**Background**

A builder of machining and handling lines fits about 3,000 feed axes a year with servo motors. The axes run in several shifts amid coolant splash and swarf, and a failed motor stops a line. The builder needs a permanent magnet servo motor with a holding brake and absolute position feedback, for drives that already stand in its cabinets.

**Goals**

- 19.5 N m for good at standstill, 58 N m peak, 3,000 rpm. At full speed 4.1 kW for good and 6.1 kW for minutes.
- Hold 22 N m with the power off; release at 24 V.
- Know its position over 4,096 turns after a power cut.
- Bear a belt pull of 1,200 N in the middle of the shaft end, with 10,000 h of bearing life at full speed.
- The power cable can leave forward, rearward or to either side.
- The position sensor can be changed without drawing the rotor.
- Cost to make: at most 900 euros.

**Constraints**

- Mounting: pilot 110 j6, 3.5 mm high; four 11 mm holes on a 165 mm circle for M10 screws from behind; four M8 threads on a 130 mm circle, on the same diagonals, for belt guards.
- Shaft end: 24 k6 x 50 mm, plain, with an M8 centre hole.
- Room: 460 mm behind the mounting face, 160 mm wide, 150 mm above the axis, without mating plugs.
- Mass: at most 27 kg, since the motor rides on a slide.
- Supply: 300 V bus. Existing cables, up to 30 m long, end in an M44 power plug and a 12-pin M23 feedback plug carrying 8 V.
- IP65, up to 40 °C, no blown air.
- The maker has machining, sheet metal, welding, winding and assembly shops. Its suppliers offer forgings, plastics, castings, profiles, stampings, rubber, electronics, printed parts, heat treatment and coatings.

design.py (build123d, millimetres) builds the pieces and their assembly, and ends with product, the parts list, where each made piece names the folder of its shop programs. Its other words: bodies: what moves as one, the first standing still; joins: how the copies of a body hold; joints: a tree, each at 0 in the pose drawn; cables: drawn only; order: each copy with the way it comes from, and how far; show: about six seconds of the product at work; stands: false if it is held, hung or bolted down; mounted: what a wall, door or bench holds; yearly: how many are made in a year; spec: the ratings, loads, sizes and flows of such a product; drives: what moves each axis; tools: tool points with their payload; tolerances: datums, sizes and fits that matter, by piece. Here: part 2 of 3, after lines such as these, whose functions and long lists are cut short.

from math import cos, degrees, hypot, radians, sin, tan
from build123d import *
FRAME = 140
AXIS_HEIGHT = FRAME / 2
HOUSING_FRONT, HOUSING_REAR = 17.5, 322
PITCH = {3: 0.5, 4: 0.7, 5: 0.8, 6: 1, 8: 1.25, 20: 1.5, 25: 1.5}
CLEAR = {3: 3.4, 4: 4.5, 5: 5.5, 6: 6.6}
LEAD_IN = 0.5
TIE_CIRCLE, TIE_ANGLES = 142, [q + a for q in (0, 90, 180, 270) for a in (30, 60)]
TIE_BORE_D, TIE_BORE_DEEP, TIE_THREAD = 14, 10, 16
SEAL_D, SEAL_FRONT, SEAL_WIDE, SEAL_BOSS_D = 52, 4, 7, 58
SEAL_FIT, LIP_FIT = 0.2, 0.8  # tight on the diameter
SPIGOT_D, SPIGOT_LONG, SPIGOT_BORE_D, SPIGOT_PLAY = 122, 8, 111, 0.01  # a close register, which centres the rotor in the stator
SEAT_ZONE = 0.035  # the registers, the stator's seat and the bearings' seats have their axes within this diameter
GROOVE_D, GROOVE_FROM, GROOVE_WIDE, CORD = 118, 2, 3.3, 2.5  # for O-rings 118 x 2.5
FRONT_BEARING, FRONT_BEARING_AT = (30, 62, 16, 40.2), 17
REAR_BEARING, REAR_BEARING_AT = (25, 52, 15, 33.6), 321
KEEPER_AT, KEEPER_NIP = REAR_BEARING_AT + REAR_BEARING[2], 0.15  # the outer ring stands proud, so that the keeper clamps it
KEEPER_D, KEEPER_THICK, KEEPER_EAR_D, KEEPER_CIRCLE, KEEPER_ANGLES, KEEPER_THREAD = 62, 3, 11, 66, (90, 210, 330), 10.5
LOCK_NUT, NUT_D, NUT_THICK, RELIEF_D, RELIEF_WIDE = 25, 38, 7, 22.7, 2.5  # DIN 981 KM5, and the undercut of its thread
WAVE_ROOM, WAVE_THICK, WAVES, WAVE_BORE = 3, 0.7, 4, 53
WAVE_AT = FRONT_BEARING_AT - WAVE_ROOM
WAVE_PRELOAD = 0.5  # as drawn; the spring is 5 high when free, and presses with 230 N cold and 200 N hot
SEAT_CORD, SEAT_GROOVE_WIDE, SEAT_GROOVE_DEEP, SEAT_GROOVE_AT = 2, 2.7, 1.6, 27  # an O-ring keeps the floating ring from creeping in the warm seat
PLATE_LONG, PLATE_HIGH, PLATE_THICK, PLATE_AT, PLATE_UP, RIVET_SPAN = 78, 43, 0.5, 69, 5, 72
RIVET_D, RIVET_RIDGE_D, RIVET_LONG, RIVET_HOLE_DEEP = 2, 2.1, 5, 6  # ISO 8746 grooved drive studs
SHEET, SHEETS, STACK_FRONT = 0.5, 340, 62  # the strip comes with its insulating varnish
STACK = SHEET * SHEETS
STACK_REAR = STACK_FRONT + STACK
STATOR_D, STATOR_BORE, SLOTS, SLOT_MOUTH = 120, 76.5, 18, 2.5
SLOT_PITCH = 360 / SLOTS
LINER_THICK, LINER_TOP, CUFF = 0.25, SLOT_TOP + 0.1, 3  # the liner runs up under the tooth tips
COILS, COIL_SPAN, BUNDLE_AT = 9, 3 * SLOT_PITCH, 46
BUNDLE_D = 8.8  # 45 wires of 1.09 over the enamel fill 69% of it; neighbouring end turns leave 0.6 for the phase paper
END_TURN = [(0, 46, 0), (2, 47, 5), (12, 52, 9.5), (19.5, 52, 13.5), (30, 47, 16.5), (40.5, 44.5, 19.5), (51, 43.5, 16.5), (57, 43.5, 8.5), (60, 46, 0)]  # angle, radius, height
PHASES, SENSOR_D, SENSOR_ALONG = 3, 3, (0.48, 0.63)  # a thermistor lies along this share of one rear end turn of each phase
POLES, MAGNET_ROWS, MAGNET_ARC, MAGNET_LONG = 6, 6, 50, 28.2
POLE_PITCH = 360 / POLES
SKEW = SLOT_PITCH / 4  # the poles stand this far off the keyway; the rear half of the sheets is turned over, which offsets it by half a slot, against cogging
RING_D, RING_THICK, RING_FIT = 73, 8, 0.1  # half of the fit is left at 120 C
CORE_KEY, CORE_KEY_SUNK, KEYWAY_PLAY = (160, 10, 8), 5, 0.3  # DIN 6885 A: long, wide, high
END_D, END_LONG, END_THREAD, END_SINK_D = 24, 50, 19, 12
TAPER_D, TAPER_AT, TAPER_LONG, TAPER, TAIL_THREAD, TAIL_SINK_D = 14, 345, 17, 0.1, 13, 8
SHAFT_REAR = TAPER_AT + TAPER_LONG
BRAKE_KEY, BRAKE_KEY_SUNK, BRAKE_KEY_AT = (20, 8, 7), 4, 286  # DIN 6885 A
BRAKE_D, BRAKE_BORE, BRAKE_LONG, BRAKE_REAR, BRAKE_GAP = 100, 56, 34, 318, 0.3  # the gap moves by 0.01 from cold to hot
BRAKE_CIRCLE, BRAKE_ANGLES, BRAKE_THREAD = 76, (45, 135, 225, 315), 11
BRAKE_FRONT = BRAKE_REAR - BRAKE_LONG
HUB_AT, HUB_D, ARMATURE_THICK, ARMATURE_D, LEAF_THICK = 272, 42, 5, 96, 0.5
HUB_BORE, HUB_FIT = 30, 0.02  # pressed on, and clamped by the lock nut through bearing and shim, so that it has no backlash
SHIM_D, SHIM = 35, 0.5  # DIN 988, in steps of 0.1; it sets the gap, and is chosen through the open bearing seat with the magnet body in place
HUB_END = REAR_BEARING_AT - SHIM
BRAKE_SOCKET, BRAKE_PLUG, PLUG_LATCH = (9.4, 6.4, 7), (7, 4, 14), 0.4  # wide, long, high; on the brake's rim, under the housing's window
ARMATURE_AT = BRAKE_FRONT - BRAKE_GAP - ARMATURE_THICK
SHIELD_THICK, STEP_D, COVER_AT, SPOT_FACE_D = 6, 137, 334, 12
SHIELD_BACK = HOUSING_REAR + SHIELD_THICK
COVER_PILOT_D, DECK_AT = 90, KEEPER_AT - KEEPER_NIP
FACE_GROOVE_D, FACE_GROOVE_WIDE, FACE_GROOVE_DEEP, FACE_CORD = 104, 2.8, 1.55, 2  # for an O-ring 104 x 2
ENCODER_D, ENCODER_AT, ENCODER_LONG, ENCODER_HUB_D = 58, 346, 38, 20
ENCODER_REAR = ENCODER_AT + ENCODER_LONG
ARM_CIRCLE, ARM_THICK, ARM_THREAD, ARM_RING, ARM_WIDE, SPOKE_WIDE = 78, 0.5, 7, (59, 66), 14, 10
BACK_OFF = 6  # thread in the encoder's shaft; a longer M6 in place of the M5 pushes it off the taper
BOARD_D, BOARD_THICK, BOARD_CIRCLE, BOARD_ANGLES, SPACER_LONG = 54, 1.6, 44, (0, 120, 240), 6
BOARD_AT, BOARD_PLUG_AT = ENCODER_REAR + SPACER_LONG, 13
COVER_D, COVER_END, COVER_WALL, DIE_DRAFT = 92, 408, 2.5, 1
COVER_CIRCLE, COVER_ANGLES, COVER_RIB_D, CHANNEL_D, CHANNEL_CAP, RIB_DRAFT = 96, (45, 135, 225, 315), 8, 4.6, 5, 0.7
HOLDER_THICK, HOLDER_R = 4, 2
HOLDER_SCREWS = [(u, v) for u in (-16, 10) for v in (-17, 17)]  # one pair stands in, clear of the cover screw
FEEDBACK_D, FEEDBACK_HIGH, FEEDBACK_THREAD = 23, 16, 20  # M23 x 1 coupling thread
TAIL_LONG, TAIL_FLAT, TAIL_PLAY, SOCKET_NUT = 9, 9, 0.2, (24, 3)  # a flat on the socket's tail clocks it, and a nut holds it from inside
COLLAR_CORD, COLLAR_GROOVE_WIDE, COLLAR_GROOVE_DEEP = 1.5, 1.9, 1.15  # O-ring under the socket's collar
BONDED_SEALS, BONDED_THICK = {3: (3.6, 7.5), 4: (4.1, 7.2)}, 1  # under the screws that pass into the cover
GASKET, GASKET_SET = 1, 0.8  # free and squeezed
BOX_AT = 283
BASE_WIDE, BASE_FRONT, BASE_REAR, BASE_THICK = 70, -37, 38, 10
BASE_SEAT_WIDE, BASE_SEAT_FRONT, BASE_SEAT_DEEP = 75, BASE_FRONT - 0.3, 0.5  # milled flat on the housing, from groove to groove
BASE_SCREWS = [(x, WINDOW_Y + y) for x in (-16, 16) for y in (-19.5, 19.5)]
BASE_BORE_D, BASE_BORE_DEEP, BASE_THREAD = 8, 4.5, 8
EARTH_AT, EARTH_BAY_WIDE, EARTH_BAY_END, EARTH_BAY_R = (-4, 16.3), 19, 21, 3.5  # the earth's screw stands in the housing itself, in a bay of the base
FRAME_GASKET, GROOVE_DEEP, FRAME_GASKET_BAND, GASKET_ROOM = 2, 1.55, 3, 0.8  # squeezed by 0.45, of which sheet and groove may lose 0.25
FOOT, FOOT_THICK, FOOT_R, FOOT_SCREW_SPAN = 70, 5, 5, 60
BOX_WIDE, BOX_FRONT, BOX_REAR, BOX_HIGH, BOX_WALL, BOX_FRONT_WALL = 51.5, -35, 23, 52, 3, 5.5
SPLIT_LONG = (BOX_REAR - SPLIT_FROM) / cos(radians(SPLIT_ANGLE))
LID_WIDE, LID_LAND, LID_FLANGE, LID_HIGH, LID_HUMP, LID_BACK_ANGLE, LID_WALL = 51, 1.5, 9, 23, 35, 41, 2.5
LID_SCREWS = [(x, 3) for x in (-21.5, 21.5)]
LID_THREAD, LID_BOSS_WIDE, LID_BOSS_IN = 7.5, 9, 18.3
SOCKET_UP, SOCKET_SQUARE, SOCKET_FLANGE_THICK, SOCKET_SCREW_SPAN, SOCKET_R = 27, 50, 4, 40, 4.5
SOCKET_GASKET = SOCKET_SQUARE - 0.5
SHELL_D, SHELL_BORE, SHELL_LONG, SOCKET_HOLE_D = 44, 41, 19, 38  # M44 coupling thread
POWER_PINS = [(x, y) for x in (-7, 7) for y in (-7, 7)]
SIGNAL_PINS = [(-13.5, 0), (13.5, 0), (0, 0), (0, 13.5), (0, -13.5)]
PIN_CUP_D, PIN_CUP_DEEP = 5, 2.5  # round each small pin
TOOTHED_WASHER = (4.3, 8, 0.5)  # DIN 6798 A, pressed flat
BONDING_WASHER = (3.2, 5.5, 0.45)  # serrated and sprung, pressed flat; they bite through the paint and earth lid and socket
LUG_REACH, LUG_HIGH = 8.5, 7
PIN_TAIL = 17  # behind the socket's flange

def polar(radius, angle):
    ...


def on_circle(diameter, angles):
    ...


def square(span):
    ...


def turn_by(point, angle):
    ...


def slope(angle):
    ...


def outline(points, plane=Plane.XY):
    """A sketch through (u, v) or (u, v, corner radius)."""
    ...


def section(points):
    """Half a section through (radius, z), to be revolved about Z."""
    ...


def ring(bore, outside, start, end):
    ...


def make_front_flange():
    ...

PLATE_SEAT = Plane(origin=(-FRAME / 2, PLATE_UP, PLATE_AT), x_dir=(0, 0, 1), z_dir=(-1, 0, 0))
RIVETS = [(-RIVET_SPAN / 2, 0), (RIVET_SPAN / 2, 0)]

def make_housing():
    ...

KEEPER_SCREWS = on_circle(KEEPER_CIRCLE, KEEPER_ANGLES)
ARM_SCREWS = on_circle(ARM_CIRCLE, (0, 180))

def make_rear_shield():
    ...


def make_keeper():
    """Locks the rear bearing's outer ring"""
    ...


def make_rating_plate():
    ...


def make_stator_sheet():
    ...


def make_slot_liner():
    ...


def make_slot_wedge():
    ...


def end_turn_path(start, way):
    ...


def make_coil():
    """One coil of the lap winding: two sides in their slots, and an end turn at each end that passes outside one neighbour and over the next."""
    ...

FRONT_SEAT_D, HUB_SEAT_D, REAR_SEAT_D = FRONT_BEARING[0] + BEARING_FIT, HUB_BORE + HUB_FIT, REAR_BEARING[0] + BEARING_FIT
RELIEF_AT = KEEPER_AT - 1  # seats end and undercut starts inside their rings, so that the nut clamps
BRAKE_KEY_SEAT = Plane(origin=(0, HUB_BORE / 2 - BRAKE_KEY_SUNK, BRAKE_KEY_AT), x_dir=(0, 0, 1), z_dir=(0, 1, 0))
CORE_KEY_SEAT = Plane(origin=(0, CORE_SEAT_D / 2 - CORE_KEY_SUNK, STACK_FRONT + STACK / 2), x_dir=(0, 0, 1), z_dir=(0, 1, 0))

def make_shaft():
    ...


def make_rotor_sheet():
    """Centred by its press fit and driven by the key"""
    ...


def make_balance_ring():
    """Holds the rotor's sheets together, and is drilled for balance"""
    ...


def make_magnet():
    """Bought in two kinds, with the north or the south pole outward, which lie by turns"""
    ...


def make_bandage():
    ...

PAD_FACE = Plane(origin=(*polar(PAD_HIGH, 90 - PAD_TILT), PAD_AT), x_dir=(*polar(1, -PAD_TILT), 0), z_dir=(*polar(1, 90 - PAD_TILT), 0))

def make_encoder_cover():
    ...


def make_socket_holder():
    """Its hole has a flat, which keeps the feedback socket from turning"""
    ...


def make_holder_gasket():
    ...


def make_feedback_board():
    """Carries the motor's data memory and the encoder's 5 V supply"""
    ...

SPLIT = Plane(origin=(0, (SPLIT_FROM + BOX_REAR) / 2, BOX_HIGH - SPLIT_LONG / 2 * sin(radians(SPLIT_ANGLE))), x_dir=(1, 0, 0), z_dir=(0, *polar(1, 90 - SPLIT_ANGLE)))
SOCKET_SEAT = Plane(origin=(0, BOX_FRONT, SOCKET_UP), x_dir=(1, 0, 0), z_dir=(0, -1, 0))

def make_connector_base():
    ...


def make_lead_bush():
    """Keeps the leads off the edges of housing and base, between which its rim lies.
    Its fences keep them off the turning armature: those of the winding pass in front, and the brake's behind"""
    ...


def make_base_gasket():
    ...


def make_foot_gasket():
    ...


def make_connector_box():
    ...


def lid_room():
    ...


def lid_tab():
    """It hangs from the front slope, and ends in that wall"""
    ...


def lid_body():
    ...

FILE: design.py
def make_box_lid():
    with BuildPart() as lid:
        add(lid_body())
        add(lid_room(), mode=Mode.SUBTRACT)
        add(lid_tab())
        with Locations(*LID_SCREWS):
            Hole(CLEAR[3] / 2)
    return lid.part


def lid_gasket_outlines():
    """Outside and window; the window goes round the two screws."""
    x, y, inner = LID_WIDE / 2 - 0.2, SPLIT_LONG / 2 - 0.3, LID_WIDE / 2 - BOX_WALL - 0.7
    at, ear = LID_SCREWS[0][1], LID_BOSS_WIDE / 2
    half = [(inner, -y + 6, 2), (inner, at - ear, 1), (LID_BOSS_IN, at - ear, 2), (LID_BOSS_IN, at + ear, 2), (inner, at + ear, 1), (inner, y - 4.2, 2)]
    return [(x, -y, 2), (x, y, 3), (-x, y, 3), (-x, -y, 2)], half + [(-u, v, r) for u, v, r in reversed(half)]


def make_lid_gasket():
    outside, window = lid_gasket_outlines()
    with BuildPart() as gasket:
        extrude(outline(outside), GASKET)
        extrude(outline(window), GASKET, mode=Mode.SUBTRACT)
        with Locations(*LID_SCREWS):
            Hole(CLEAR[3] / 2)
    return gasket.part


def socket_plate(thickness, bore, size):
    with BuildPart() as plate:
        with BuildSketch():
            RectangleRounded(size, size, SOCKET_R)
            Circle(bore / 2, mode=Mode.SUBTRACT)
            with Locations(*square(SOCKET_SCREW_SPAN)):
                Circle(CLEAR[3] / 2, mode=Mode.SUBTRACT)
        extrude(amount=thickness)
    return plate.part


def make_socket_gasket():
    return socket_plate(GASKET, SOCKET_HOLE_D, SOCKET_GASKET)


# ---------------------------------------------------------------- bought units

def make_socket_flange():
    return socket_plate(SOCKET_FLANGE_THICK, SOCKET_HOLE_D - 2, SOCKET_SQUARE)


def ridges(radius, start, pitch, count):
    """The crests of a coupling thread, as points of a section."""
    return [p for k in range(count) for p in ((radius, start + k * pitch + 0.2), (radius - 0.5 * pitch, start + (k + 0.58) * pitch), (radius, start + (k + 1) * pitch))]


def make_socket_shell():
    face, mouth, r, bore = SOCKET_FLANGE_THICK, SOCKET_FLANGE_THICK + SHELL_LONG, SHELL_D / 2, SHELL_BORE / 2
    sleeve = SOCKET_HOLE_D / 2 - 1
    with BuildPart() as shell:
        revolve(section([(sleeve - 1.5, -6), (sleeve, -6), (sleeve, face), (r, face), *ridges(r, face + 5, 1.25, 10), (r, mouth - 0.6), (r - 0.6, mouth),
                         (bore + 0.3, mouth), (bore, mouth - 0.3), (bore, face + 2), (sleeve - 1.5, face + 2)]), Axis.Z)
        with BuildSketch(Plane.XY.offset(face + 2)):  # the key that clocks the plug
            with Locations((0, -bore)):
                RectangleRounded(2, 2.4, 0.5)
        extrude(amount=SHELL_LONG - 3)
    return shell.part


def make_socket_insert():
    with BuildPart() as insert:
        revolve(section([(0, -9), (SOCKET_HOLE_D / 2 - 2.5, -9), (SOCKET_HOLE_D / 2 - 2.5, SOCKET_FLANGE_THICK + 4, 0.8), (0, SOCKET_FLANGE_THICK + 4)]), Axis.Z)
        with Locations(*POWER_PINS):
            Hole(2.4)
        with Locations(*SIGNAL_PINS):
            Hole(0.8)
        with BuildSketch(Plane.XY.offset(SOCKET_FLANGE_THICK + 4)):
            with Locations(*SIGNAL_PINS):
                Circle(PIN_CUP_D / 2)
        extrude(amount=-PIN_CUP_DEEP, mode=Mode.SUBTRACT)
    return insert.part


def contact(diameter, tip, barrel):
    r = diameter / 2
    with BuildPart() as pin:
        revolve(section([(0, -PIN_TAIL), (barrel / 2, -PIN_TAIL), (barrel / 2, -9), (r, -9), (r, tip, 0.8 * r), (0, tip)]), Axis.Z)
    return pin.part


def make_power_pin():
    return contact(4.8, SOCKET_FLANGE_THICK + SHELL_LONG - 3, 6)


def make_signal_pin():
    return contact(1.6, SOCKET_FLANGE_THICK + SHELL_LONG - 5, 2.6)


FEEDBACK_PINS = on_circle(12, range(10, 360, 40)) + on_circle(4.6, (90, 210, 330))
FEEDBACK_TAIL = 8


def make_feedback_shell():
    r = FEEDBACK_D / 2
    with BuildPart() as shell:
        revolve(section([(8, -TAIL_LONG), (FEEDBACK_THREAD / 2, -TAIL_LONG), (FEEDBACK_THREAD / 2, 0), (r + 1, 0), (r + 1, 2), (r, 2.5), *ridges(r, 7, 1, 8), (r, FEEDBACK_HIGH - 0.5), (r - 0.5, FEEDBACK_HIGH),
                         (r - 1.5, FEEDBACK_HIGH), (r - 1.5, 6), (8, 6)]), Axis.Z)
        revolve(ring(FEEDBACK_THREAD, FEEDBACK_THREAD + 2 * COLLAR_GROOVE_WIDE, 0, COLLAR_GROOVE_DEEP), Axis.Z, mode=Mode.SUBTRACT)
        with BuildSketch():
            with Locations((TAIL_FLAT, 0)):
                Rectangle(FEEDBACK_THREAD, FEEDBACK_THREAD, align=(Align.MIN, Align.CENTER))
        extrude(amount=-TAIL_LONG, mode=Mode.SUBTRACT)
        with BuildSketch(Plane.XY.offset(6)):
            with Locations((r - 1.5, 0)):
                RectangleRounded(1.8, 1.6, 0.4)
        extrude(amount=FEEDBACK_HIGH - 6.5)
    return shell.part


def make_socket_nut():
    with BuildPart() as nut:
        with BuildSketch():
            RegularPolygon(SOCKET_NUT[0] / 2, 6, major_radius=False)
            Circle(SOCKET_NUT[0] / 2 + 1.2, mode=Mode.INTERSECT)
            Circle(FEEDBACK_THREAD / 2, mode=Mode.SUBTRACT)
        extrude(amount=SOCKET_NUT[1])
    return nut.part


def make_feedback_insert():
    with BuildPart() as insert:
        revolve(ring(0, 16, -5, 7), Axis.Z)
        with Locations(*FEEDBACK_PINS):
            Hole(0.5)
    return insert.part


def make_feedback_pin():
    with BuildPart() as pin:
        revolve(section([(0, -FEEDBACK_TAIL), (0.5, -FEEDBACK_TAIL), (0.5, FEEDBACK_HIGH - 3, 0.4), (0, FEEDBACK_HIGH - 3)]), Axis.Z)
    return pin.part


def make_lip_seal():
    """DIN 3760 A 30 x 52 x 7, its spring side outward, with stiffening ribs."""
    r, shaft = (SEAL_D + SEAL_FIT) / 2, FRONT_BEARING[0] / 2
    with BuildPart() as seal:
        revolve(section([(r - 1.8, 0), (r - 0.3, 0), (r, 0.6), (r, SEAL_WIDE), (shaft + 1.2, SEAL_WIDE), (shaft + 0.8, 4), (shaft - LIP_FIT / 2, 2.2), (shaft + 1.2, 0.8), (shaft + 2.2, 0.8),
                         (shaft + 2, 2.2), (shaft + 2.6, 5.2), (r - 1.8, 5.2)]), Axis.Z)
        with BuildSketch(Plane.XY.offset(5.2)):
            with PolarLocations(r - 3.6, 12, 15):
                Rectangle(4.4, 0.9)
        extrude(amount=-1.6)
    return seal.part


def make_seal_spring():
    with BuildPart() as spring:
        with Locations((0, 0, 2.2)):
            Torus(FRONT_BEARING[0] / 2 + 2.9, 0.9)
    return spring.part


def ball_track(bore, outside):
    """Radius of the balls' circle, and of a ball."""
    return (bore + outside) / 4, (outside - bore) * 0.15


def inner_ring(bore, outside, wide, shoulder):
    track, ball = ball_track(bore, outside)
    with BuildPart() as part:
        revolve(ring(bore, shoulder, 0, wide), Axis.Z)
        chamfer(part.edges().filter_by(GeomType.CIRCLE).group_by(SortBy.RADIUS)[0], 0.7)
        with Locations((0, 0, wide / 2)):
            Torus(track, ball + 0.04, mode=Mode.SUBTRACT)
    return part.part


def outer_ring(bore, outside, wide, shoulder):
    """With the two shields that lie a little below its faces; balls and cage are one ring"""
    track, ball = ball_track(bore, outside)
    r, lip, gap = outside / 2, 2 * track - shoulder / 2, shoulder / 2 + 0.3
    half = [(lip, 1), (gap, 1), (gap, 0.4), (lip, 0.4), (lip, 0), (r - 0.7, 0), (r, 0.7)]
    with BuildPart() as part:
        revolve(section(half + [(radius, wide - z) for radius, z in reversed(half)]), Axis.Z)
        with Locations((0, 0, wide / 2)):
            Torus(track, ball)
    return part.part


def make_front_inner_ring():
    return inner_ring(*FRONT_BEARING)


def make_front_outer_ring():
    return outer_ring(*FRONT_BEARING)


def make_rear_inner_ring():
    return inner_ring(*REAR_BEARING)


def make_rear_outer_ring():
    return outer_ring(*REAR_BEARING)


def make_wave_washer():
    """Drawn higher than its room, into what it presses."""
    rise = (WAVE_ROOM + WAVE_PRELOAD - WAVE_THICK) / 2
    rims = [Edge.make_spline([Vector(*polar(r, a), rise * (1 + cos(radians(WAVES * a)))) for a in range(0, 360, 15)], periodic=True) for r in (WAVE_BORE / 2, FRONT_BEARING[1] / 2 - 0.5)]
    with BuildPart() as washer:
        add(Solid.extrude(Face.make_surface_from_curves(*rims), (0, 0, WAVE_THICK)))
    return washer.part


def make_lock_nut():
    """Its narrow face bears on the inner ring only; four slots take the socket."""
    r, bore = NUT_D / 2, LOCK_NUT / 2
    with BuildPart() as nut:
        revolve(section([(bore, 0), (r - 3, 0), (r, 1.7), (r, NUT_THICK), (bore, NUT_THICK)]), Axis.Z)
        with BuildSketch():
            with PolarLocations(r, 4):
                Rectangle(4, 5)
        extrude(amount=NUT_THICK, mode=Mode.SUBTRACT)
    return nut.part


def parallel_key(long, wide, high):
    with BuildPart() as key:
        with BuildSketch():
            SlotOverall(long, wide)
        extrude(amount=high)
    return key.part


BRAKE_COIL = (BRAKE_BORE + 12, BRAKE_D - 12, BRAKE_FRONT + 0.5, BRAKE_FRONT + 20)


def make_brake_body():
    """The pot with its permanent magnet; both pole faces look at the armature."""
    with BuildPart() as body:
        revolve(ring(BRAKE_BORE, BRAKE_D - 0.05, BRAKE_FRONT, BRAKE_REAR), Axis.Z)
        chamfer(body.edges().filter_by(GeomType.CIRCLE).group_by(Axis.Z)[-1], LEAD_IN)
        revolve(ring(*BRAKE_COIL[:2], BRAKE_FRONT, BRAKE_COIL[3]), Axis.Z, mode=Mode.SUBTRACT)
        with Locations(Plane.XY.offset(BRAKE_REAR)):
            with Locations(*on_circle(BRAKE_CIRCLE, BRAKE_ANGLES)):
                Hole(5 / 2, BRAKE_THREAD)
    return body.part


def make_brake_coil():
    with BuildPart() as coil:
        revolve(ring(*BRAKE_COIL), Axis.Z)
    return coil.part


BRAKE_TOP = Plane(origin=(0, BRAKE_D / 2, BRAKE_FRONT + 0.3 + BRAKE_SOCKET[1] / 2), x_dir=(-1, 0, 0), z_dir=(0, 1, 0))
PLUG_SEAT = 1  # above the brake's rim


def plug_body(play=0):
    """Two poles, keyed by one cut corner, with a latch's barb on the side."""
    wide, long, high = BRAKE_PLUG
    x, y = wide / 2 + play, long / 2 + play
    with BuildPart() as body:
        extrude(outline([(x, -y), (x, y), (1.2 - x, y), (-x, y - 1.2), (-x, -y)], Plane.XY.offset(PLUG_SEAT)), high)
        extrude(outline([(x, 2.5 - play), (x + PLUG_LATCH, 4), (x + PLUG_LATCH, 4.5 + play), (x, 4.5 + play)], Plane.XZ), 1 + play, both=True)
    return body.part


def make_brake_socket():
    """Potted with the coil, whose two ends lie in it, so that no lead leaves the brake."""
    wide, long, high = BRAKE_SOCKET
    with BuildPart() as socket:
        with BuildSketch(Plane.XY.offset(-1)):
            RectangleRounded(wide, long, 0.5)
        extrude(amount=high + 1)
        add(BRAKE_TOP.location.inverse() * make_brake_body(), mode=Mode.SUBTRACT)
        add(plug_body(0.03), mode=Mode.SUBTRACT)
    return socket.part


def make_brake_plug():
    return plug_body()


def make_brake_hub():
    bore, face = HUB_BORE / 2, ARMATURE_AT - LEAF_THICK
    with BuildPart() as hub:
        revolve(section([(bore + LEAD_IN, HUB_AT), (35, HUB_AT), (36, HUB_AT + 1), (36, face), (HUB_D / 2, face), (HUB_D / 2, HUB_END - 1),
                         (HUB_D / 2 - 1, HUB_END), (bore, HUB_END), (bore, HUB_AT + LEAD_IN)]), Axis.Z)
        with BuildSketch(Plane.XY.offset(HUB_AT)):
            Rectangle(BRAKE_KEY[1] + 0.02, BRAKE_KEY_SEAT.origin.Y + BRAKE_KEY[2] + KEYWAY_PLAY, align=(Align.CENTER, Align.MIN))
        extrude(amount=HUB_END - HUB_AT, mode=Mode.SUBTRACT)
    return hub.part


def make_brake_spring():
    """The flat spring that carries the torque and draws the armature off the poles."""
    with BuildPart() as leaf:
        revolve(ring(BRAKE_BORE, 84, ARMATURE_AT - LEAF_THICK, ARMATURE_AT), Axis.Z)
    return leaf.part


def make_brake_armature():
    with BuildPart() as armature:
        revolve(ring(BRAKE_BORE, ARMATURE_D, ARMATURE_AT, ARMATURE_AT + ARMATURE_THICK), Axis.Z)
    return armature.part


ENCODER_SCREW_AT = ENCODER_REAR - 2


def make_encoder_body():
    with BuildPart() as body:
        revolve(ring(ENCODER_HUB_D + 0.1, ENCODER_D, ENCODER_AT, ENCODER_REAR), Axis.Z)
        chamfer(body.edges().filter_by(GeomType.CIRCLE).group_by(SortBy.RADIUS)[-1], LEAD_IN)
        with Locations(Plane.XY.offset(ENCODER_REAR)):
            with Locations(*on_circle(BOARD_CIRCLE, BOARD_ANGLES)):
                Hole(3 / 2, 7)
    return body.part


def make_encoder_shaft():
    """Hollow, with a 1:10 taper socket, and behind it the back-off thread, which the M5 passes."""
    radius, floor = lambda z: TAPER_D / 2 - (z - TAPER_AT) * TAPER / 2, SHAFT_REAR + 2
    with BuildPart() as shaft:
        revolve(section([(radius(ENCODER_AT), ENCODER_AT), (ENCODER_HUB_D / 2, ENCODER_AT), (ENCODER_HUB_D / 2, ENCODER_SCREW_AT), (BACK_OFF / 2, ENCODER_SCREW_AT),
                         (BACK_OFF / 2, floor), (radius(floor), floor)]), Axis.Z)
    return shaft.part


def make_torque_arm():
    """A gimbal of spring strip: two spokes hold a thin ring, which stands on two feet a quarter turn on.
    Its four arcs are stiff against turning, and give 7 N/mm along the axis: 4 N and 110 MPa for the 0.5 that tolerance and heat may ask."""
    top, leg, toe = ENCODER_AT, ARM_RING[1] / 2 + 1, ARM_CIRCLE / 2 + 4
    foot = [(toe, DECK_AT), (toe, DECK_AT + ARM_THICK), (leg + ARM_THICK, DECK_AT + ARM_THICK, 1), (leg + ARM_THICK, top, 1.5), (ARM_RING[0] / 2, top),
            (ARM_RING[0] / 2, top - ARM_THICK), (leg, top - ARM_THICK, 1), (leg, DECK_AT, 1.5)]
    with BuildPart() as arm:
        with BuildSketch(Plane.XY.offset(top)):
            Circle(ARM_RING[1] / 2)
            Circle(ARM_RING[0] / 2, mode=Mode.SUBTRACT)
            Rectangle(SPOKE_WIDE, sum(ARM_RING) / 2)
            Circle(ENCODER_D / 2 - 3)
            Circle(ENCODER_HUB_D / 2 + 4, mode=Mode.SUBTRACT)
        extrude(amount=-ARM_THICK)
        for side in (1, -1):
            extrude(outline([(side * x, *rest) for x, *rest in foot], Plane.XZ), ARM_WIDE / 2, both=True)
        with Locations((0, 0, top)):
            with Locations(*ARM_SCREWS):
                Hole(CLEAR[3] / 2)
    return arm.part


def sensor_plane(share):
    """Across the rear end turn, with X away from the motor's axis."""
    path = end_turn_path(STACK + CUFF, 1)
    spot, along = path @ share, path % share
    return Plane(origin=spot, x_dir=along.cross(Vector(0, 0, 1)), z_dir=along)


def make_thermistor():
    """One sleeved bead of the three. It is laced along the end turn, inside the winding head, and drawn with its bed of resin"""
    with BuildPart() as bead:
        with BuildSketch(sensor_plane(SENSOR_ALONG[0])):
            with Locations((BUNDLE_D / 2, 0)):
                RectangleRounded(2 * SENSOR_D, SENSOR_D + 1, SENSOR_D / 2)
            Circle(BUNDLE_D / 2 + 0.03, mode=Mode.SUBTRACT)
        sweep(path=end_turn_path(STACK + CUFF, 1).trim(*SENSOR_ALONG))
    return bead.part


def make_earth_lug():
    """Ring terminal DIN 46234 4-6, its barrel bent upright."""
    with BuildPart() as lug:
        with BuildSketch():
            Circle(4)
            with Locations((4.5, 0)):
                Rectangle(9, 6)
            Circle(2.15, mode=Mode.SUBTRACT)
        extrude(amount=1)
        with Locations((LUG_REACH, 0, 0)):
            Cylinder(2.9, LUG_HIGH, align=(Align.CENTER, Align.CENTER, Align.MIN))
    return lug.part


# ---------------------------------------------------------------- standard parts

CAP_HEADS = {3: (5.5, 2.5), 4: (7, 3), 5: (8.5, 4), 6: (10, 5)}  # ISO 4762: head and key
WASHERS = {4: (4.3, 9, 0.8), 6: (6.4, 12, 1.6)}  # ISO 7089


def cap_screw(size, length):
    head, key = CAP_HEADS[size]
    r, tip, edge = size / 2, 0.12 * size, 0.1 * size
    with BuildPart() as screw:
        revolve(section([(0, -length), (r - tip, -length), (r, tip - length), (r, 0), (head / 2, 0), (head / 2, size - edge), (head / 2 - edge, size), (0, size)]), Axis.Z)
        with BuildSketch(Plane.XY.offset(size)):
            RegularPolygon(key / 2, 6, major_radius=False)
        extrude(amount=-0.55 * size, mode=Mode.SUBTRACT)
    return screw.part


def tube(bore, outside, length):
    with BuildPart() as part:
        revolve(ring(bore, outside, 0, length), Axis.Z)
    return part.part


def o_ring(bore, cord):
    with BuildPart() as part:
        Torus((bore + cord) / 2, cord / 2)
    return part.part


def make_drive_rivet():
    with BuildPart() as rivet:
        revolve(section([(0, -RIVET_LONG), (RIVET_D / 2 - 0.3, -RIVET_LONG), (RIVET_RIDGE_D / 2, 0.8 - RIVET_LONG), (RIVET_RIDGE_D / 2, 0), (1.8, 0), (1.8, 1.3, 1.2), (0, 1.3)]), Axis.Z)
    return rivet.part


# ---------------------------------------------------------------- places

MOTOR = Plane(origin=(0, 0, AXIS_HEIGHT), x_dir=(-1, 0, 0), z_dir=(0, 1, 0)).location
BASE = Location((0, BOX_AT, FRAME - BASE_SEAT_DEEP))
BOX = BASE * Pos(0, 0, BASE_THICK)
LID = BOX * SPLIT.location * Pos(0, 0, GASKET_SET)
SOCKET = BOX * SOCKET_SEAT.location * Pos(0, 0, GASKET_SET)
HOLDER = MOTOR * PAD_FACE.location * Pos(0, 0, GASKET_SET)
FEEDBACK = HOLDER * Pos(0, 0, HOLDER_THICK)
PLATE = MOTOR * PLATE_SEAT.location
UNDER = Pos(0, 0, -(GASKET + GASKET_SET) / 2)  # a gasket, squeezed evenly under what it seals
BEDDED = (GROOVE_DEEP - FRAME_GASKET) / 2  # and one that is squeezed in its groove
EARTH = BASE * Pos(*EARTH_AT, TOOTHED_WASHER[2])
BRAKE_PORT = MOTOR * BRAKE_TOP.location
FORWARD = Rot(180, 0, 0)
GROOVE_MIDDLE = GROOVE_FROM + GROOVE_WIDE / 2
TIE_POINTS = on_circle(TIE_CIRCLE, TIE_ANGLES)


def at(z, point=(0, 0), angle=0):
    """A place on the motor's axis, or beside it."""
    return MOTOR * Pos(*point, z) * Rot(0, 0, angle)


def rotor_sheet_at(k):
    return at(STACK_FRONT + k * SHEET) if k < SHEETS / 2 else at(STACK_FRONT + (k + 1) * SHEET) * Rot(0, 180, 0)


def magnet_seats(first):
    """Row and angle of every second pole's magnets."""
    return [(row, pole * POLE_PITCH + (SKEW if row < MAGNET_ROWS / 2 else -SKEW)) for row in range(MAGNET_ROWS) for pole in range(first, POLES, 2)]


def magnet_at(row, angle):
    return at(STACK_FRONT + (row + 0.5) * STACK / MAGNET_ROWS - MAGNET_LONG / 2, angle=angle - MAGNET_ARC / 2)


if __name__ == "__main__":
    stator_sheet, rotor_sheet, magnet, coil = make_stator_sheet(), make_rotor_sheet(), make_magnet(), make_coil()
    liner, wedge, balance_ring, thermistor = make_slot_liner(), make_slot_wedge(), make_balance_ring(), make_thermistor()
    rivet, power_pin, signal_pin, feedback_pin = make_drive_rivet(), make_power_pin(), make_signal_pin(), make_feedback_pin()
    m6x20, m5x25, m4x80, m4x12 = cap_screw(6, 20), cap_screw(5, 25), cap_screw(4, 80), cap_screw(4, 12)
    m3x6, m3x10, m3x12, m3x16 = cap_screw(3, 6), cap_screw(3, 10), cap_screw(3, 12), cap_screw(3, 16)
    washer6, washer4, spacer, shield_seal = tube(*WASHERS[6]), tube(*WASHERS[4]), tube(3.2, 6, SPACER_LONG), o_ring(GROOVE_D, CORD)
    bonding_washer, seal3, seal4 = tube(*BONDING_WASHER), tube(*BONDED_SEALS[3], BONDED_THICK), tube(*BONDED_SEALS[4], BONDED_THICK)
    assembly = Compound(children=[
        MOTOR * make_housing(),  # Housing-1
        MOTOR * make_front_flange(),  # Front flange-1
        MOTOR * make_rear_shield(),  # Rear shield-1
        MOTOR * make_encoder_cover(),  # Encoder cover-1
        MOTOR * make_shaft(),  # Shaft-1
        *[at(STACK_FRONT + k * SHEET) * stator_sheet for k in range(SHEETS)],  # Stator sheet
        *[at(STACK_FRONT, angle=k * SLOT_PITCH) * liner for k in range(SLOTS)],  # Slot liner
        *[at(STACK_FRONT, angle=k * SLOT_PITCH) * wedge for k in range(SLOTS)],  # Slot wedge
        *[at(STACK_FRONT, angle=2 * k * SLOT_PITCH) * coil for k in range(COILS)],  # Coil
        *[at(STACK_FRONT, angle=2 * k * SLOT_PITCH) * thermistor for k in range(PHASES)],  # Thermistor
        *[rotor_sheet_at(k) * rotor_sheet for k in range(SHEETS)],  # Rotor sheet
        MOTOR * CORE_KEY_SEAT.location * parallel_key(*CORE_KEY),  # Rotor key-1
        *[at(z) * balance_ring for z in (STACK_FRONT - RING_THICK, STACK_REAR)],  # Balance ring
        *[magnet_at(*seat) * magnet for seat in magnet_seats(0)],  # North magnet
        *[magnet_at(*seat) * magnet for seat in magnet_seats(1)],  # South magnet
        at(STACK_FRONT) * make_bandage(),  # Bandage-1
        at(FRONT_BEARING_AT) * make_front_inner_ring(),  # Front bearing inner ring-1
        at(FRONT_BEARING_AT) * make_front_outer_ring(),  # Front bearing outer ring-1
        at(REAR_BEARING_AT) * make_rear_inner_ring(),  # Rear bearing inner ring-1
        at(REAR_BEARING_AT) * make_rear_outer_ring(),  # Rear bearing outer ring-1
        at(WAVE_AT - WAVE_PRELOAD / 2) * make_wave_washer(),  # Wave washer-1
        at(SEAT_GROOVE_AT) * o_ring(FRONT_BEARING[1], SEAT_CORD),  # Bearing O-ring-1
        at(KEEPER_AT) * make_lock_nut(),  # Lock nut-1
        at(KEEPER_AT) * make_keeper(),  # Bearing keeper-1
        *[at(KEEPER_AT + KEEPER_THICK, p) * m4x12 for p in KEEPER_SCREWS],  # Keeper screw
        at(SEAL_FRONT) * make_lip_seal(),  # Lip seal-1
        at(SEAL_FRONT) * make_seal_spring(),  # Seal spring-1
        *[at(z) * shield_seal for z in (HOUSING_FRONT + GROOVE_MIDDLE, HOUSING_REAR - GROOVE_MIDDLE)],  # Shield O-ring
        *[at(TIE_BORE_DEEP, p) * FORWARD * washer6 for p in TIE_POINTS],  # Flange washer
        *[at(TIE_BORE_DEEP - WASHERS[6][2], p) * FORWARD * m6x20 for p in TIE_POINTS],  # Flange screw
        *[at(SHIELD_BACK, p) * m6x20 for p in TIE_POINTS],  # Shield screw
        MOTOR * BRAKE_KEY_SEAT.location * parallel_key(*BRAKE_KEY),  # Brake key-1

        at(HUB_END) * tube(REAR_SEAT_D, SHIM_D, SHIM),  # Brake shim-1
        MOTOR * make_brake_hub(),  # Brake hub-1
        MOTOR * make_brake_spring(),  # Brake spring-1
        MOTOR * make_brake_armature(),  # Brake armature-1
        MOTOR * make_brake_body(),  # Brake body-1
        MOTOR * make_brake_coil(),  # Brake coil-1
        BRAKE_PORT * make_brake_socket(),  # Brake socket-1
        BRAKE_PORT * make_brake_plug(),  # Brake plug-1
        *[at(DECK_AT, p) * m5x25 for p in on_circle(BRAKE_CIRCLE, BRAKE_ANGLES)],  # Brake screw
        MOTOR * make_encoder_body(),  # Encoder body-1
        MOTOR * make_encoder_shaft(),  # Encoder shaft-1
        MOTOR * make_torque_arm(),  # Torque arm-1
        at(ENCODER_SCREW_AT) * cap_screw(5, 30),  # Encoder screw-1
        *[at(DECK_AT + ARM_THICK, p) * m3x6 for p in ARM_SCREWS],  # Arm screw
        *[at(ENCODER_REAR, p) * spacer for p in on_circle(BOARD_CIRCLE, BOARD_ANGLES)],  # Board spacer
        at(BOARD_AT) * make_feedback_board(),  # Feedback board-1
        *[at(BOARD_AT + BOARD_THICK, p) * m3x12 for p in on_circle(BOARD_CIRCLE, BOARD_ANGLES)],  # Board screw
        at(COVER_AT - FACE_GROOVE_DEEP / 2) * o_ring(FACE_GROOVE_D, FACE_CORD),  # Cover O-ring-1
        *[at(COVER_END, p) * seal4 for p in on_circle(COVER_CIRCLE, COVER_ANGLES)],  # Cover screw seal
        *[at(COVER_END + BONDED_THICK, p) * m4x80 for p in on_circle(COVER_CIRCLE, COVER_ANGLES)],  # Cover screw
        HOLDER * UNDER * make_holder_gasket(),  # Holder gasket-1
        HOLDER * make_socket_holder(),  # Socket holder-1
        *[FEEDBACK * Pos(*p) * seal3 for p in HOLDER_SCREWS],  # Holder screw seal
        *[FEEDBACK * Pos(*p, BONDED_THICK) * m3x10 for p in HOLDER_SCREWS],  # Holder screw
        FEEDBACK * Pos(0, 0, COLLAR_GROOVE_DEEP / 2) * o_ring(FEEDBACK_THREAD, COLLAR_CORD),  # Socket O-ring-1
        FEEDBACK * make_feedback_shell(),  # Feedback socket shell-1
        HOLDER * Pos(0, 0, -SOCKET_NUT[1]) * make_socket_nut(),  # Socket nut-1
        FEEDBACK * make_feedback_insert(),  # Feedback socket insert-1
        *[FEEDBACK * Pos(*p) * feedback_pin for p in FEEDBACK_PINS],  # Feedback pin
        BASE * make_lead_bush(),  # Lead bush-1
        BASE * make_connector_base(),  # Connector base-1
        BASE * Pos(0, 0, BEDDED) * make_base_gasket(),  # Base gasket-1
        BOX * Pos(0, 0, BEDDED - GROOVE_DEEP) * make_foot_gasket(),  # Foot gasket-1
        *[BOX * Pos(*p, -BASE_BORE_DEEP) * m4x12 for p in BASE_SCREWS],  # Base screw
        BASE * Pos(*EARTH_AT) * tube(*TOOTHED_WASHER),  # Earth washer-1
        EARTH * make_earth_lug(),  # Earth lug-1
        EARTH * Pos(0, 0, 1) * cap_screw(4, 8),  # Earth screw-1
        BOX * make_connector_box(),  # Connector box-1
        *[BOX * Pos(*p, FOOT_THICK) * washer4 for p in square(FOOT_SCREW_SPAN)],  # Box washer
        *[BOX * Pos(*p, FOOT_THICK + WASHERS[4][2]) * m4x12 for p in square(FOOT_SCREW_SPAN)],  # Box screw
        LID * UNDER * make_lid_gasket(),  # Lid gasket-1
        LID * make_box_lid(),  # Box lid-1
        *[LID * Pos(*p, LID_FLANGE) * bonding_washer for p in LID_SCREWS],  # Lid washer
        *[LID * Pos(*p, LID_FLANGE + BONDING_WASHER[2]) * m3x16 for p in LID_SCREWS],  # Lid screw
        SOCKET * UNDER * make_socket_gasket(),  # Socket gasket-1
        SOCKET * make_socket_flange(),  # Power socket flange-1
        SOCKET * make_socket_shell(),  # Power socket shell-1
        SOCKET * make_socket_insert(),  # Power socket insert-1
        *[SOCKET * Pos(*p) * power_pin for p in POWER_PINS],  # Power pin
        *[SOCKET * Pos(*p) * signal_pin for p in SIGNAL_PINS],  # Signal pin
        *[SOCKET * Pos(*p, SOCKET_FLANGE_THICK) * bonding_washer for p in square(SOCKET_SCREW_SPAN)],  # Socket washer
        *[SOCKET * Pos(*p, SOCKET_FLANGE_THICK + BONDING_WASHER[2]) * m3x10 for p in square(SOCKET_SCREW_SPAN)],  # Socket screw
        PLATE * make_rating_plate(),  # Rating plate-1
        *[PLATE * Pos(*p, PLATE_THICK) * rivet for p in RIVETS],  # Plate rivet
    ])


# ---------------------------------------------------------------- product

def copies(name, count):
    return [f"{name}-{k + 1}" for k in range(count)]


def point(place, *xyz):
    return [round(v, 2) for v in (place * Pos(*xyz)).position]


def way(place, *xyz):
    return [round(v, 3) for v in ((place * Pos(*xyz)).position - place.position).normalized()]


def put(names, direction=None, travel=30, **more):
    return {"put": [names] if isinstance(names, str) else names, **({"from": direction, "travel": travel} if direction else {}), **more}


def group(name, *steps):
    return {"group": name, "steps": list(steps)}


def made(folder, material, finish, **more):
    return {"folder": folder, "material": material, "finish": finish, **more}


def bought(name, material, finish, **more):
    return {"bought": name, "material": material, "finish": finish, **more}


def true_seat(diameter, z, **limits):
    """A bore on the motor's axis that runs true to the piece's datums."""
    return {"at": [diameter / 2, 0, z], "position": SEAT_ZONE, **limits}


def shield_limits(face, way, bore, bore_at):
    """A shield seats on its face and is centred by its spigot, to which its bearing's seat runs true."""
    spigot = {"at": [(SPIGOT_D - SPIGOT_PLAY) / 2, 0, face + way * (SPIGOT_LONG - 2 * LEAD_IN)], "size": "js6"}
    return {"datums": [[*polar(TIE_CIRCLE / 2 - 5, 15), face], spigot["at"]], "features": [spigot, true_seat(bore, bore_at)]}


def screw(size):
    return {"bought": f"ISO4762 {size}", "finish": "blackened steel"}


def thread(size, start, end, male=False):
    return {"male": male, "d": size, "pitch": PITCH[size], "from": list(start), "to": list(end)}


PAINT = "#55555f paint"
FRONT, REAR, UP, RIGHT = [0, -1, 0], [0, 1, 0], [0, 0, 1], [1, 0, 0]
OFF_LID, OFF_PAD = way(LID, 0, 0, 1), way(HOLDER, 0, 0, 1)
STATOR_SHEETS, ROTOR_SHEETS, SENSORS = copies("Stator sheet", SHEETS), copies("Rotor sheet", SHEETS), copies("Thermistor", PHASES)
MAGNETS = dict(zip(copies("North magnet", len(magnet_seats(0))) + copies("South magnet", len(magnet_seats(1))), magnet_seats(0) + magnet_seats(1)))
LINERS, WEDGES, WINDING = copies("Slot liner", SLOTS), copies("Slot wedge", SLOTS), copies("Coil", COILS)
POWER_SOCKET_PARTS = ["Power socket flange-1", "Power socket shell-1", "Power socket insert-1", *copies("Power pin", len(POWER_PINS)), *copies("Signal pin", len(SIGNAL_PINS))]
FEEDBACK_SOCKET_PARTS = ["Feedback socket shell-1", "Feedback socket insert-1", *copies("Feedback pin", len(FEEDBACK_PINS))]
BRAKE_ROTOR = ["Brake hub-1", "Brake spring-1", "Brake armature-1"]

POWER_SOCKET = "flanged power socket M44, 4 pins 600 V 60 A and 5 signal pins, keyed, crimp contacts, earth pin bonded to the shell"
FEEDBACK_SOCKET = "feedback socket M23, 12 pins, keyed, M20 x 1.5 tail with a flat"
BRAKE_STATOR = "permanent magnet holding brake 22 N m, 24 V 0.75 A: magnet body with a keyed 2-pole socket"
BRAKE_ARMATURE = "permanent magnet holding brake 22 N m: armature on its flat spring and hub"
ENCODER = "optical absolute encoder, 4096 turns, 5 V 0.15 A, 1:10 taper, M6 back-off thread, with torque arm for 0.5 of axial travel"
MAGNET = "samarium cobalt arc magnet, Sm2Co17 with Br 1.1 T, 74.4 x 68.4 x 28.2, 50 degrees"
FRONT_BALLS, REAR_BALLS = "ball bearing 6206-2Z/C3, shielded and greased for life", "ball bearing 6205-2Z/C3, shielded and greased for life"
BONDING = "serrated spring washer 3.2x5.5x0.45"
LIP_SEAL = "radial shaft seal DIN 3760 A 30x52x7 FKM"


def wire(d, colour, *corners):
    """A lead along straight runs between points on the motor's axes, with a bend of 3.2 diameters' radius at each corner."""
    spots = [(MOTOR * Pos(c)).position for c in map(Vector, corners)]
    runs = [(b - a).normalized() for a, b in zip(spots, spots[1:])]
    through = [(spots[0], runs[0])]
    for corner, before, after in zip(spots[1:], runs, runs[1:]):
        reach = 3.2 * d * slope(before.get_angle(after) / 2)
        through += [(corner - before * reach, before), (corner + after * reach, after)]
    through.append((spots[-1], runs[-1]))
    return {"d": d, "finish": colour, "through": [["frame", [round(v, 2) for v in p], [round(v, 3) for v in run]] for p, run in through]}


def on_motor(place, *xyz):
    return tuple((MOTOR.inverse() * place * Pos(*xyz)).position)


def on_coil(k, spot, lift=0):
    """Behind one of the points of coil k's rear end turn."""
    angle, radius, high = END_TURN[spot]
    return (*polar(radius, 2 * k * SLOT_PITCH + angle), STACK_REAR + CUFF + high + BUNDLE_D / 2 + lift)


def from_pin(pin, d, colour, turn_at, *corners):
    """A lead that leaves a pin of the power socket rearward, as far as Z turn_at."""
    x, y, z = on_motor(SOCKET, *pin, -PIN_TAIL)
    return wire(d, colour, (x, y, z), (x, y, turn_at), *corners)


COIL_START, COIL_END = 5, 4  # the points of an end turn where the wire's two ends come out


def jumper(first, last, terminal, lane, lift):
    """A sleeved link behind the winding head, from the end of one coil to a terminal of another."""
    angles = range(round(2 * first * SLOT_PITCH + END_TURN[COIL_END][0]) + 20, round(2 * last * SLOT_PITCH + END_TURN[terminal][0]) - 15, 20)
    return wire(3, "#d9c9a0 plastic", on_coil(first, COIL_END), *[(*polar(lane, a), on_coil(0, COIL_START, lift)[2]) for a in angles], on_coil(last, terminal))


def sensor_lead(k, end, z):
    """From one end of thermistor k straight rearward to Z."""
    spot = sensor_plane(SENSOR_ALONG[end] + 0.01 - 0.02 * end).from_local_coords(((BUNDLE_D + SENSOR_D) / 2, 0, 0))
    x, y = turn_by((spot.X, spot.Y), 2 * k * SLOT_PITCH)
    return [(x, y, STACK_FRONT + spot.Z + SENSOR_D / 2), (x, y, z)]


def sensor_link(k):
    """From thermistor k to the next, behind the winding head."""
    return wire(1.2, "white rubber", *sensor_lead(k, 1, 261), *sensor_lead(k + 1, 0, 261)[::-1])


def feedback_wire(k):
    """From pin k of the feedback socket to contact k of the board's first plug. A loose turn round the encoder lets the cover be held aside to plug it in."""
    u, v = FEEDBACK_PINS[k]
    turn, lane, over = on_motor(FEEDBACK, u, v, -FEEDBACK_TAIL - 10 - u / 2), 36 - u / 2, PLUG_TOP + 6
    loop = [(*polar(lane, a), turn[2]) for a in range(30, -241, -30)]
    return wire(0.9, "#e0e0e0 plastic", on_motor(FEEDBACK, u, v, -FEEDBACK_TAIL), turn, *loop, (*loop[-1][:2], over), (PLUG_CONTACTS[k], BOARD_PLUG_AT, over),
                (PLUG_CONTACTS[k], BOARD_PLUG_AT, PLUG_TOP))


def encoder_wire(x):
    """One core of the encoder's own lead, to the board's second plug."""
    side, bow = -(ENCODER_D ** 2 / 4 - x ** 2) ** 0.5, -ENCODER_D / 2 - 6
    return wire(0.9, "grey plastic", (x, side, ENCODER_REAR - 6), (x, bow, ENCODER_REAR - 6), (x, bow, PLUG_TOP + 6), (x, -BOARD_PLUG_AT, PLUG_TOP + 6), (x, -BOARD_PLUG_AT, PLUG_TOP))


PLUG_CONTACTS, PLUG_TOP = [1.25 * (k - 4.5) for k in range(10)], BOARD_AT + BOARD_THICK + 3.5
EARTH_LUG = on_motor(EARTH, LUG_REACH, 0, LUG_HIGH)
LANE_TOP, LANE_AT = FRAME / 2, 272.5  # the phase leads run down side by side from this height, at this Z, in front of the bush's fences
BRAKE_POLES = [on_motor(BRAKE_PORT, x, 0, PLUG_SEAT + BRAKE_PLUG[2]) for x in (-1.5, 1.5)]

# The drive stands in its own cabinet; everything ends at the two sockets, and no lead moves.
# Power: three phases from the drive's 300 V bus, 30 A at rated torque and about 95 A for short peaks; large pins, 6 mm2 leads to coils 1, 2 and 3.
#   Each phase has three coils in series, and the ends of coils 7, 8 and 9 meet in the star. The fourth large pin is earth, to a screw of its own in the housing.
#   Base and box seat on bare machined metal, and serrated washers earth the lid and the socket's flange.
# Brake: 24 V 0.75 A from the drive's brake output, on two small pins, to a keyed plug on the brake that is reached under the lid. It grips without current.
# Thermistors: 2.5 V 1 mA from the drive's temperature input, on two small pins, through the three beads in series. The fifth small pin earths the cable's shields.
# Feedback: 8 V 0.18 A from the drive, through the feedback socket to the board's keyed plug J1. The board gives the encoder 5 V on the keyed plug J2,
#   and sine and cosine go back the same way; clock and data pass a bus buffer for 30 m of cable.
# Stop: the stop button is the drive's; it takes the phases and the brake's 24 V away. Fuses and current limit are the drive's too, and the thermistors trip it.
# Each lead is crimped to its contact outside the motor, and the contact clicks into the socket from behind, through the lid's opening.
# Phase and thermistor leads pass the bush in front of its fences, and are laced to the winding head and set in its resin; the lacing is left out
CABLES = [
    from_pin(POWER_PINS[1], 4, "black rubber", 292, (10.5, LANE_TOP, LANE_AT), (10.5, 50, LANE_AT), on_coil(0, COIL_START, 1)),
    from_pin(POWER_PINS[0], 4, "brown rubber", 282.5, (4, LANE_TOP, LANE_AT), (*on_coil(1, COIL_START)[:2], LANE_AT), on_coil(1, COIL_START)),
    from_pin(POWER_PINS[2], 4, "blue rubber", 282.5, (-8, LANE_TOP, LANE_AT), (*on_coil(2, 3)[:2], LANE_AT), on_coil(2, 3, 0.5)),
    from_pin(POWER_PINS[3], 4, "green rubber", EARTH_LUG[2], EARTH_LUG),
    *[jumper(k, k + 3, COIL_START, *((41, 2), (42, 5.5), (53, 4))[k % 3]) for k in range(COILS - 3)],
    *[jumper(k, k + 1, COIL_END, 47, 3) for k in (6, 7)],
    *[from_pin(pin, 1.6, colour, 293, (-pin[0], 92, 293), (pole[0], 80, pole[2]), pole) for pin, pole, colour in zip(SIGNAL_PINS[:2], BRAKE_POLES, ("red rubber", "black rubber"))],
    from_pin(SIGNAL_PINS[4], 1.2, "white rubber", 269.5, (0, 56, 269.5), (*polar(56, 65), 269.5), *sensor_lead(0, 0, 269.5)[::-1]),
    *[sensor_link(k) for k in range(PHASES - 1)],
    from_pin(SIGNAL_PINS[2], 1.2, "white rubber", 272, (0, 56, 272), *sensor_lead(PHASES - 1, 1, 270)[::-1]),
    from_pin(SIGNAL_PINS[3], 1.2, "green rubber", 290, (-4, 100, EARTH_LUG[2] - 1), EARTH_LUG),
    *[feedback_wire(k) for k in range(len(PLUG_CONTACTS))],
    *[encoder_wire(x) for x in PLUG_CONTACTS],
]

product = {
    "name": "Permanent magnet servo motor with brake and multiturn encoder, 140 flange",
    "yearly": 3000,
    "pieces": {
        "Housing": made("housing", "aluminium 6063-T6", PAINT),
        "Front flange": made("front_flange", "aluminium A356", "aluminium"),  # its rim is painted like the housing
        "Rear shield": made("rear_shield", "aluminium A356", PAINT),
        "Encoder cover": made("encoder_cover", "aluminium A380", PAINT),
        "Shaft": made("shaft", "steel C45", "steel", threads=[thread(LOCK_NUT, (0, 0, TAPER_AT), (0, 0, RELIEF_AT + RELIEF_WIDE), male=True)]),
        "Stator sheet": made("stator_sheet", "electrical steel M400-50A", "steel"),
        "Rotor sheet": made("rotor_sheet", "electrical steel M400-50A", "steel"),
        "Slot liner": made("slot_liner", "PET", "#efe6c8 plastic", flexible=True),
        "Slot wedge": made("slot_wedge", "PET", "#efe6c8 plastic"),
        "Balance ring": made("balance_ring", "aluminium 6061-T6", "aluminium"),
        "Bearing keeper": made("bearing_keeper", "structural steel S355", "zinc steel"),
        "Feedback board": made("feedback_board", "FR4", "green"),
        "Socket holder": made("socket_holder", "aluminium 5052-H32", PAINT),
        "Lead bush": made("lead_bush", "PA6-GF30 V0", "black plastic"),
        "Connector base": made("connector_base", "aluminium 6061-T6", PAINT),
        "Connector box": made("connector_box", "aluminium A380", PAINT),
        "Box lid": made("box_lid", "aluminium A380", PAINT),
        "Rating plate": made("rating_plate", "aluminium 5052-H32", "#a6a6b0 anodised aluminium"),
        "Base gasket": made("base_gasket", "rubber NBR", "black rubber"),
        "Foot gasket": made("foot_gasket", "rubber NBR", "black rubber"),
        "Lid gasket": made("lid_gasket", "rubber NBR", "black rubber"),
        "Socket gasket": made("socket_gasket", "rubber NBR", "black rubber"),
        "Holder gasket": made("holder_gasket", "rubber NBR", "black rubber"),
        # Only the wire is bought: the maker winds the coils, draws them in, and lays insulating paper between their end turns
        "Coil": bought("enamelled copper wire 1.0, class F, 9 turns of 5 wires", "copper", "copper", grams=175),
        "Thermistor": bought("bead of a triple PTC thermistor DIN 44082, 150 C", "epoxy", "blue plastic"),
        "North magnet": bought(f"{MAGNET}, north pole outward", "samarium cobalt", "#77777c metal", grams=22),
        "South magnet": bought(f"{MAGNET}, south pole outward", "samarium cobalt", "#77777c metal", grams=22),
        "Bandage": bought("glass fibre banding tape with resin, two layers", "glass fibre", "#c9b77e plastic", grams=22),
        "Front bearing inner ring": bought(FRONT_BALLS, "bearing steel 100Cr6", "steel", grams=65),
        "Front bearing outer ring": bought(FRONT_BALLS, "bearing steel 100Cr6", "steel", grams=135),
        "Rear bearing inner ring": bought(REAR_BALLS, "bearing steel 100Cr6", "steel", grams=42),
        "Rear bearing outer ring": bought(REAR_BALLS, "bearing steel 100Cr6", "steel", grams=88),
        "Wave washer": bought("wave spring 53x61x0.7 for a 62 bearing, 4 waves, 5 free", "spring steel", "blackened steel", flexible=True),
        "Bearing O-ring": {"bought": f"ORING {FRONT_BEARING[1]}x{SEAT_CORD}", "material": "rubber FKM"},
        "Lock nut": bought("slotted lock nut DIN 981 KM5, M25 x 1.5", "steel", "blackened steel", threads=[thread(LOCK_NUT, (0, 0, 0), (0, 0, NUT_THICK))]),
        "Lip seal": bought(LIP_SEAL, "rubber FKM", "#7a3a34 rubber"),
        "Seal spring": bought(LIP_SEAL, "stainless spring steel 301", "steel", grams=1),
        "Shield O-ring": {"bought": f"ORING {GROOVE_D}x{CORD}", "material": "rubber FKM"},
        "Cover O-ring": {"bought": f"ORING {FACE_GROOVE_D}x{FACE_CORD}", "material": "rubber NBR"},
        "Socket O-ring": {"bought": f"ORING {FEEDBACK_THREAD}x{COLLAR_CORD}", "material": "rubber NBR"},
        "Cover screw seal": bought("bonded seal washer M4, 4.1x7.2x1", "steel", "zinc steel"),  # a steel ring with a rubber lip, drawn as one
        "Holder screw seal": bought("bonded seal washer M3, 3.6x7.5x1", "steel", "zinc steel"),
        "Rotor key": bought("parallel key DIN 6885 A 10x8x160", "steel C45", "steel"),
        "Brake shim": bought("shim ring DIN 988 25x35x0.5", "steel", "steel"),
        "Brake key": bought("parallel key DIN 6885 A 8x7x20", "steel C45", "steel"),
        "Brake hub": bought(BRAKE_ARMATURE, "steel", "zinc steel", grams=385),
        "Brake spring": bought(BRAKE_ARMATURE, "spring steel", "blackened steel", grams=12),
        "Brake armature": bought(BRAKE_ARMATURE, "steel", "steel", grams=185),
        "Brake body": bought(BRAKE_STATOR, "steel", "zinc steel", grams=850,
                             threads=[thread(5, (*p, BRAKE_REAR), (*p, BRAKE_REAR - BRAKE_THREAD)) for p in on_circle(BRAKE_CIRCLE, BRAKE_ANGLES)]),
        "Brake coil": bought(BRAKE_STATOR, "copper", "copper", grams=200),
        "Brake socket": bought(BRAKE_STATOR, "PBT-GF30 V0", "black plastic", grams=1),
        "Brake plug": bought("keyed 2-pole crimp plug with latch, 3 A, 150 C", "PA6 V0", "#e8e4d8 plastic", grams=1),
        "Encoder body": bought(ENCODER, "aluminium", "aluminium", grams=190,
                               threads=[thread(3, (*p, ENCODER_REAR), (*p, ENCODER_REAR - 7)) for p in on_circle(BOARD_CIRCLE, BOARD_ANGLES)]),
        "Encoder shaft": bought(ENCODER, "stainless steel 303", "steel", grams=60),
        "Torque arm": bought(ENCODER, "stainless spring steel 301", "steel", grams=9),
        "Board spacer": bought("spacer sleeve 3.2x6x6", "brass", "nickel"),
        "Power socket flange": bought(POWER_SOCKET, "zinc", PAINT, grams=38),
        "Power socket shell": bought(POWER_SOCKET, "brass", "nickel", grams=50),
        "Power socket insert": bought(POWER_SOCKET, "PBT-GF30 V0", "#3c4048 plastic", grams=20),
        "Power pin": bought(POWER_SOCKET, "brass", "silver", grams=6),
        "Signal pin": bought(POWER_SOCKET, "brass", "silver", grams=1),
        "Feedback socket shell": bought(FEEDBACK_SOCKET, "brass", "nickel", grams=25, threads=[thread(FEEDBACK_THREAD, (0, 0, 0), (0, 0, -TAIL_LONG), male=True)]),
        "Socket nut": bought("lock nut M20 x 1.5, 24 across flats, 3 thick", "brass", "nickel", threads=[thread(FEEDBACK_THREAD, (0, 0, 0), (0, 0, SOCKET_NUT[1]))]),
        "Feedback socket insert": bought(FEEDBACK_SOCKET, "PBT-GF30 V0", "#8a8678 plastic", grams=4),
        "Feedback pin": bought(FEEDBACK_SOCKET, "brass", "gold"),
        "Earth lug": bought("ring terminal DIN 46234 4-6", "copper", "tin"),
        "Earth washer": bought("serrated lock washer DIN 6798 A 4.3", "spring steel", "zinc steel"),  # drawn without its teeth
        "Lid washer": bought(BONDING, "spring steel", "blackened steel"), "Socket washer": bought(BONDING, "spring steel", "blackened steel"),  # drawn plain
        "Plate rivet": bought("grooved drive stud ISO 8746 2x5", "stainless steel 304", "steel"),
        "Flange washer": {"bought": "ISO7089 M6", "finish": "blackened steel"},
        "Box washer": {"bought": "ISO7089 M4", "finish": "blackened steel"},
        # The two lock nuts, and every screw that has no serrated washer, go on with medium thread locker, which is not among the joins
        "Flange screw": screw("M6x20"), "Shield screw": screw("M6x20"), "Keeper screw": screw("M4x12"), "Brake screw": screw("M5x25"),
        "Encoder screw": screw("M5x30"), "Cover screw": screw("M4x80"), "Base screw": screw("M4x12"), "Box screw": screw("M4x12"),
        "Earth screw": screw("M4x8"), "Arm screw": screw("M3x6"), "Holder screw": screw("M3x10"), "Socket screw": screw("M3x10"),
        "Board screw": screw("M3x12"), "Lid screw": screw("M3x16"),
    },
    "bodies": {
        "frame": ["Housing-1"],
        "rotor": ["Shaft-1", *ROTOR_SHEETS, *MAGNETS, "Bandage-1", *copies("Balance ring", 2), "Front bearing inner ring-1", "Rear bearing inner ring-1",
                  "Lock nut-1", "Rotor key-1", "Brake key-1", "Brake shim-1", *BRAKE_ROTOR, "Encoder shaft-1", "Encoder screw-1"],
    },
    "joins": [
        *[[sheet, behind, "weld"] for sheet, behind in zip(STATOR_SHEETS, STATOR_SHEETS[1:])],  # six laser seams, sunk in the notches
        *[[sheet, "Housing-1", "press"] for sheet in STATOR_SHEETS],  # the housing is shrunk on
        *[[sheet, "Shaft-1", "press"] for sheet in ROTOR_SHEETS + copies("Balance ring", 2)],
        # a magnet is glued to all the sheets under it; the middle one is named
        *[[magnet, ROTOR_SHEETS[int((row + 0.5) * SHEETS / MAGNET_ROWS)], "glue"] for magnet, (row, _) in MAGNETS.items()],
        *[["Bandage-1", magnet, "glue"] for magnet in MAGNETS],
        # the impregnating resin bonds coils, liners, wedges and all the stator's sheets; the middle sheet is named
        *[[WINDING[k], slots[(2 * k + side) % SLOTS], "glue"] for k in range(COILS) for side in (0, 3) for slots in (LINERS, WEDGES)],
        *[[wedge, liner, "glue"] for wedge, liner in zip(WEDGES, LINERS)],
        *[[liner, STATOR_SHEETS[SHEETS // 2], "glue"] for liner in LINERS],
        *[[sensor, coil, "glue"] for sensor, coil in zip(SENSORS, WINDING)],
        ["Front bearing inner ring-1", "Shaft-1", "press"], ["Rear bearing inner ring-1", "Shaft-1", "press"], ["Lip seal-1", "Front flange-1", "press"],
        ["Brake hub-1", "Shaft-1", "press"], ["Brake socket-1", "Brake body-1", "glue"], ["Brake plug-1", "Brake socket-1", "snap"],
        *[[rivet, "Housing-1", "press"] for rivet in copies("Plate rivet", 2)],
    ],
    "joints": [{"name": "rotor", "type": "hinge", "on": "frame", "moves": "rotor", "at": point(MOTOR, 0, 0, 0), "axis": REAR}],
    # rated is the torque that it holds for good at standstill, as its plate gives it. Iron and friction losses grow with speed: at 3000 rpm it is about 13 N m.
    "drives": [{"joint": "rotor", "by": ["Coil-1", "North magnet-1"], "rated": 19.5, "peak": 58, "speed": 3000 * 6, "brake": True}],  # all coils and magnets, one of each named
    "tools": [{"on": "Shaft-1", "at": point(MOTOR, 0, 0, -END_LONG / 2), "payload_kg": 120}],  # it carries no weight; this is the 1200 N of belt pull that the shaft end bears
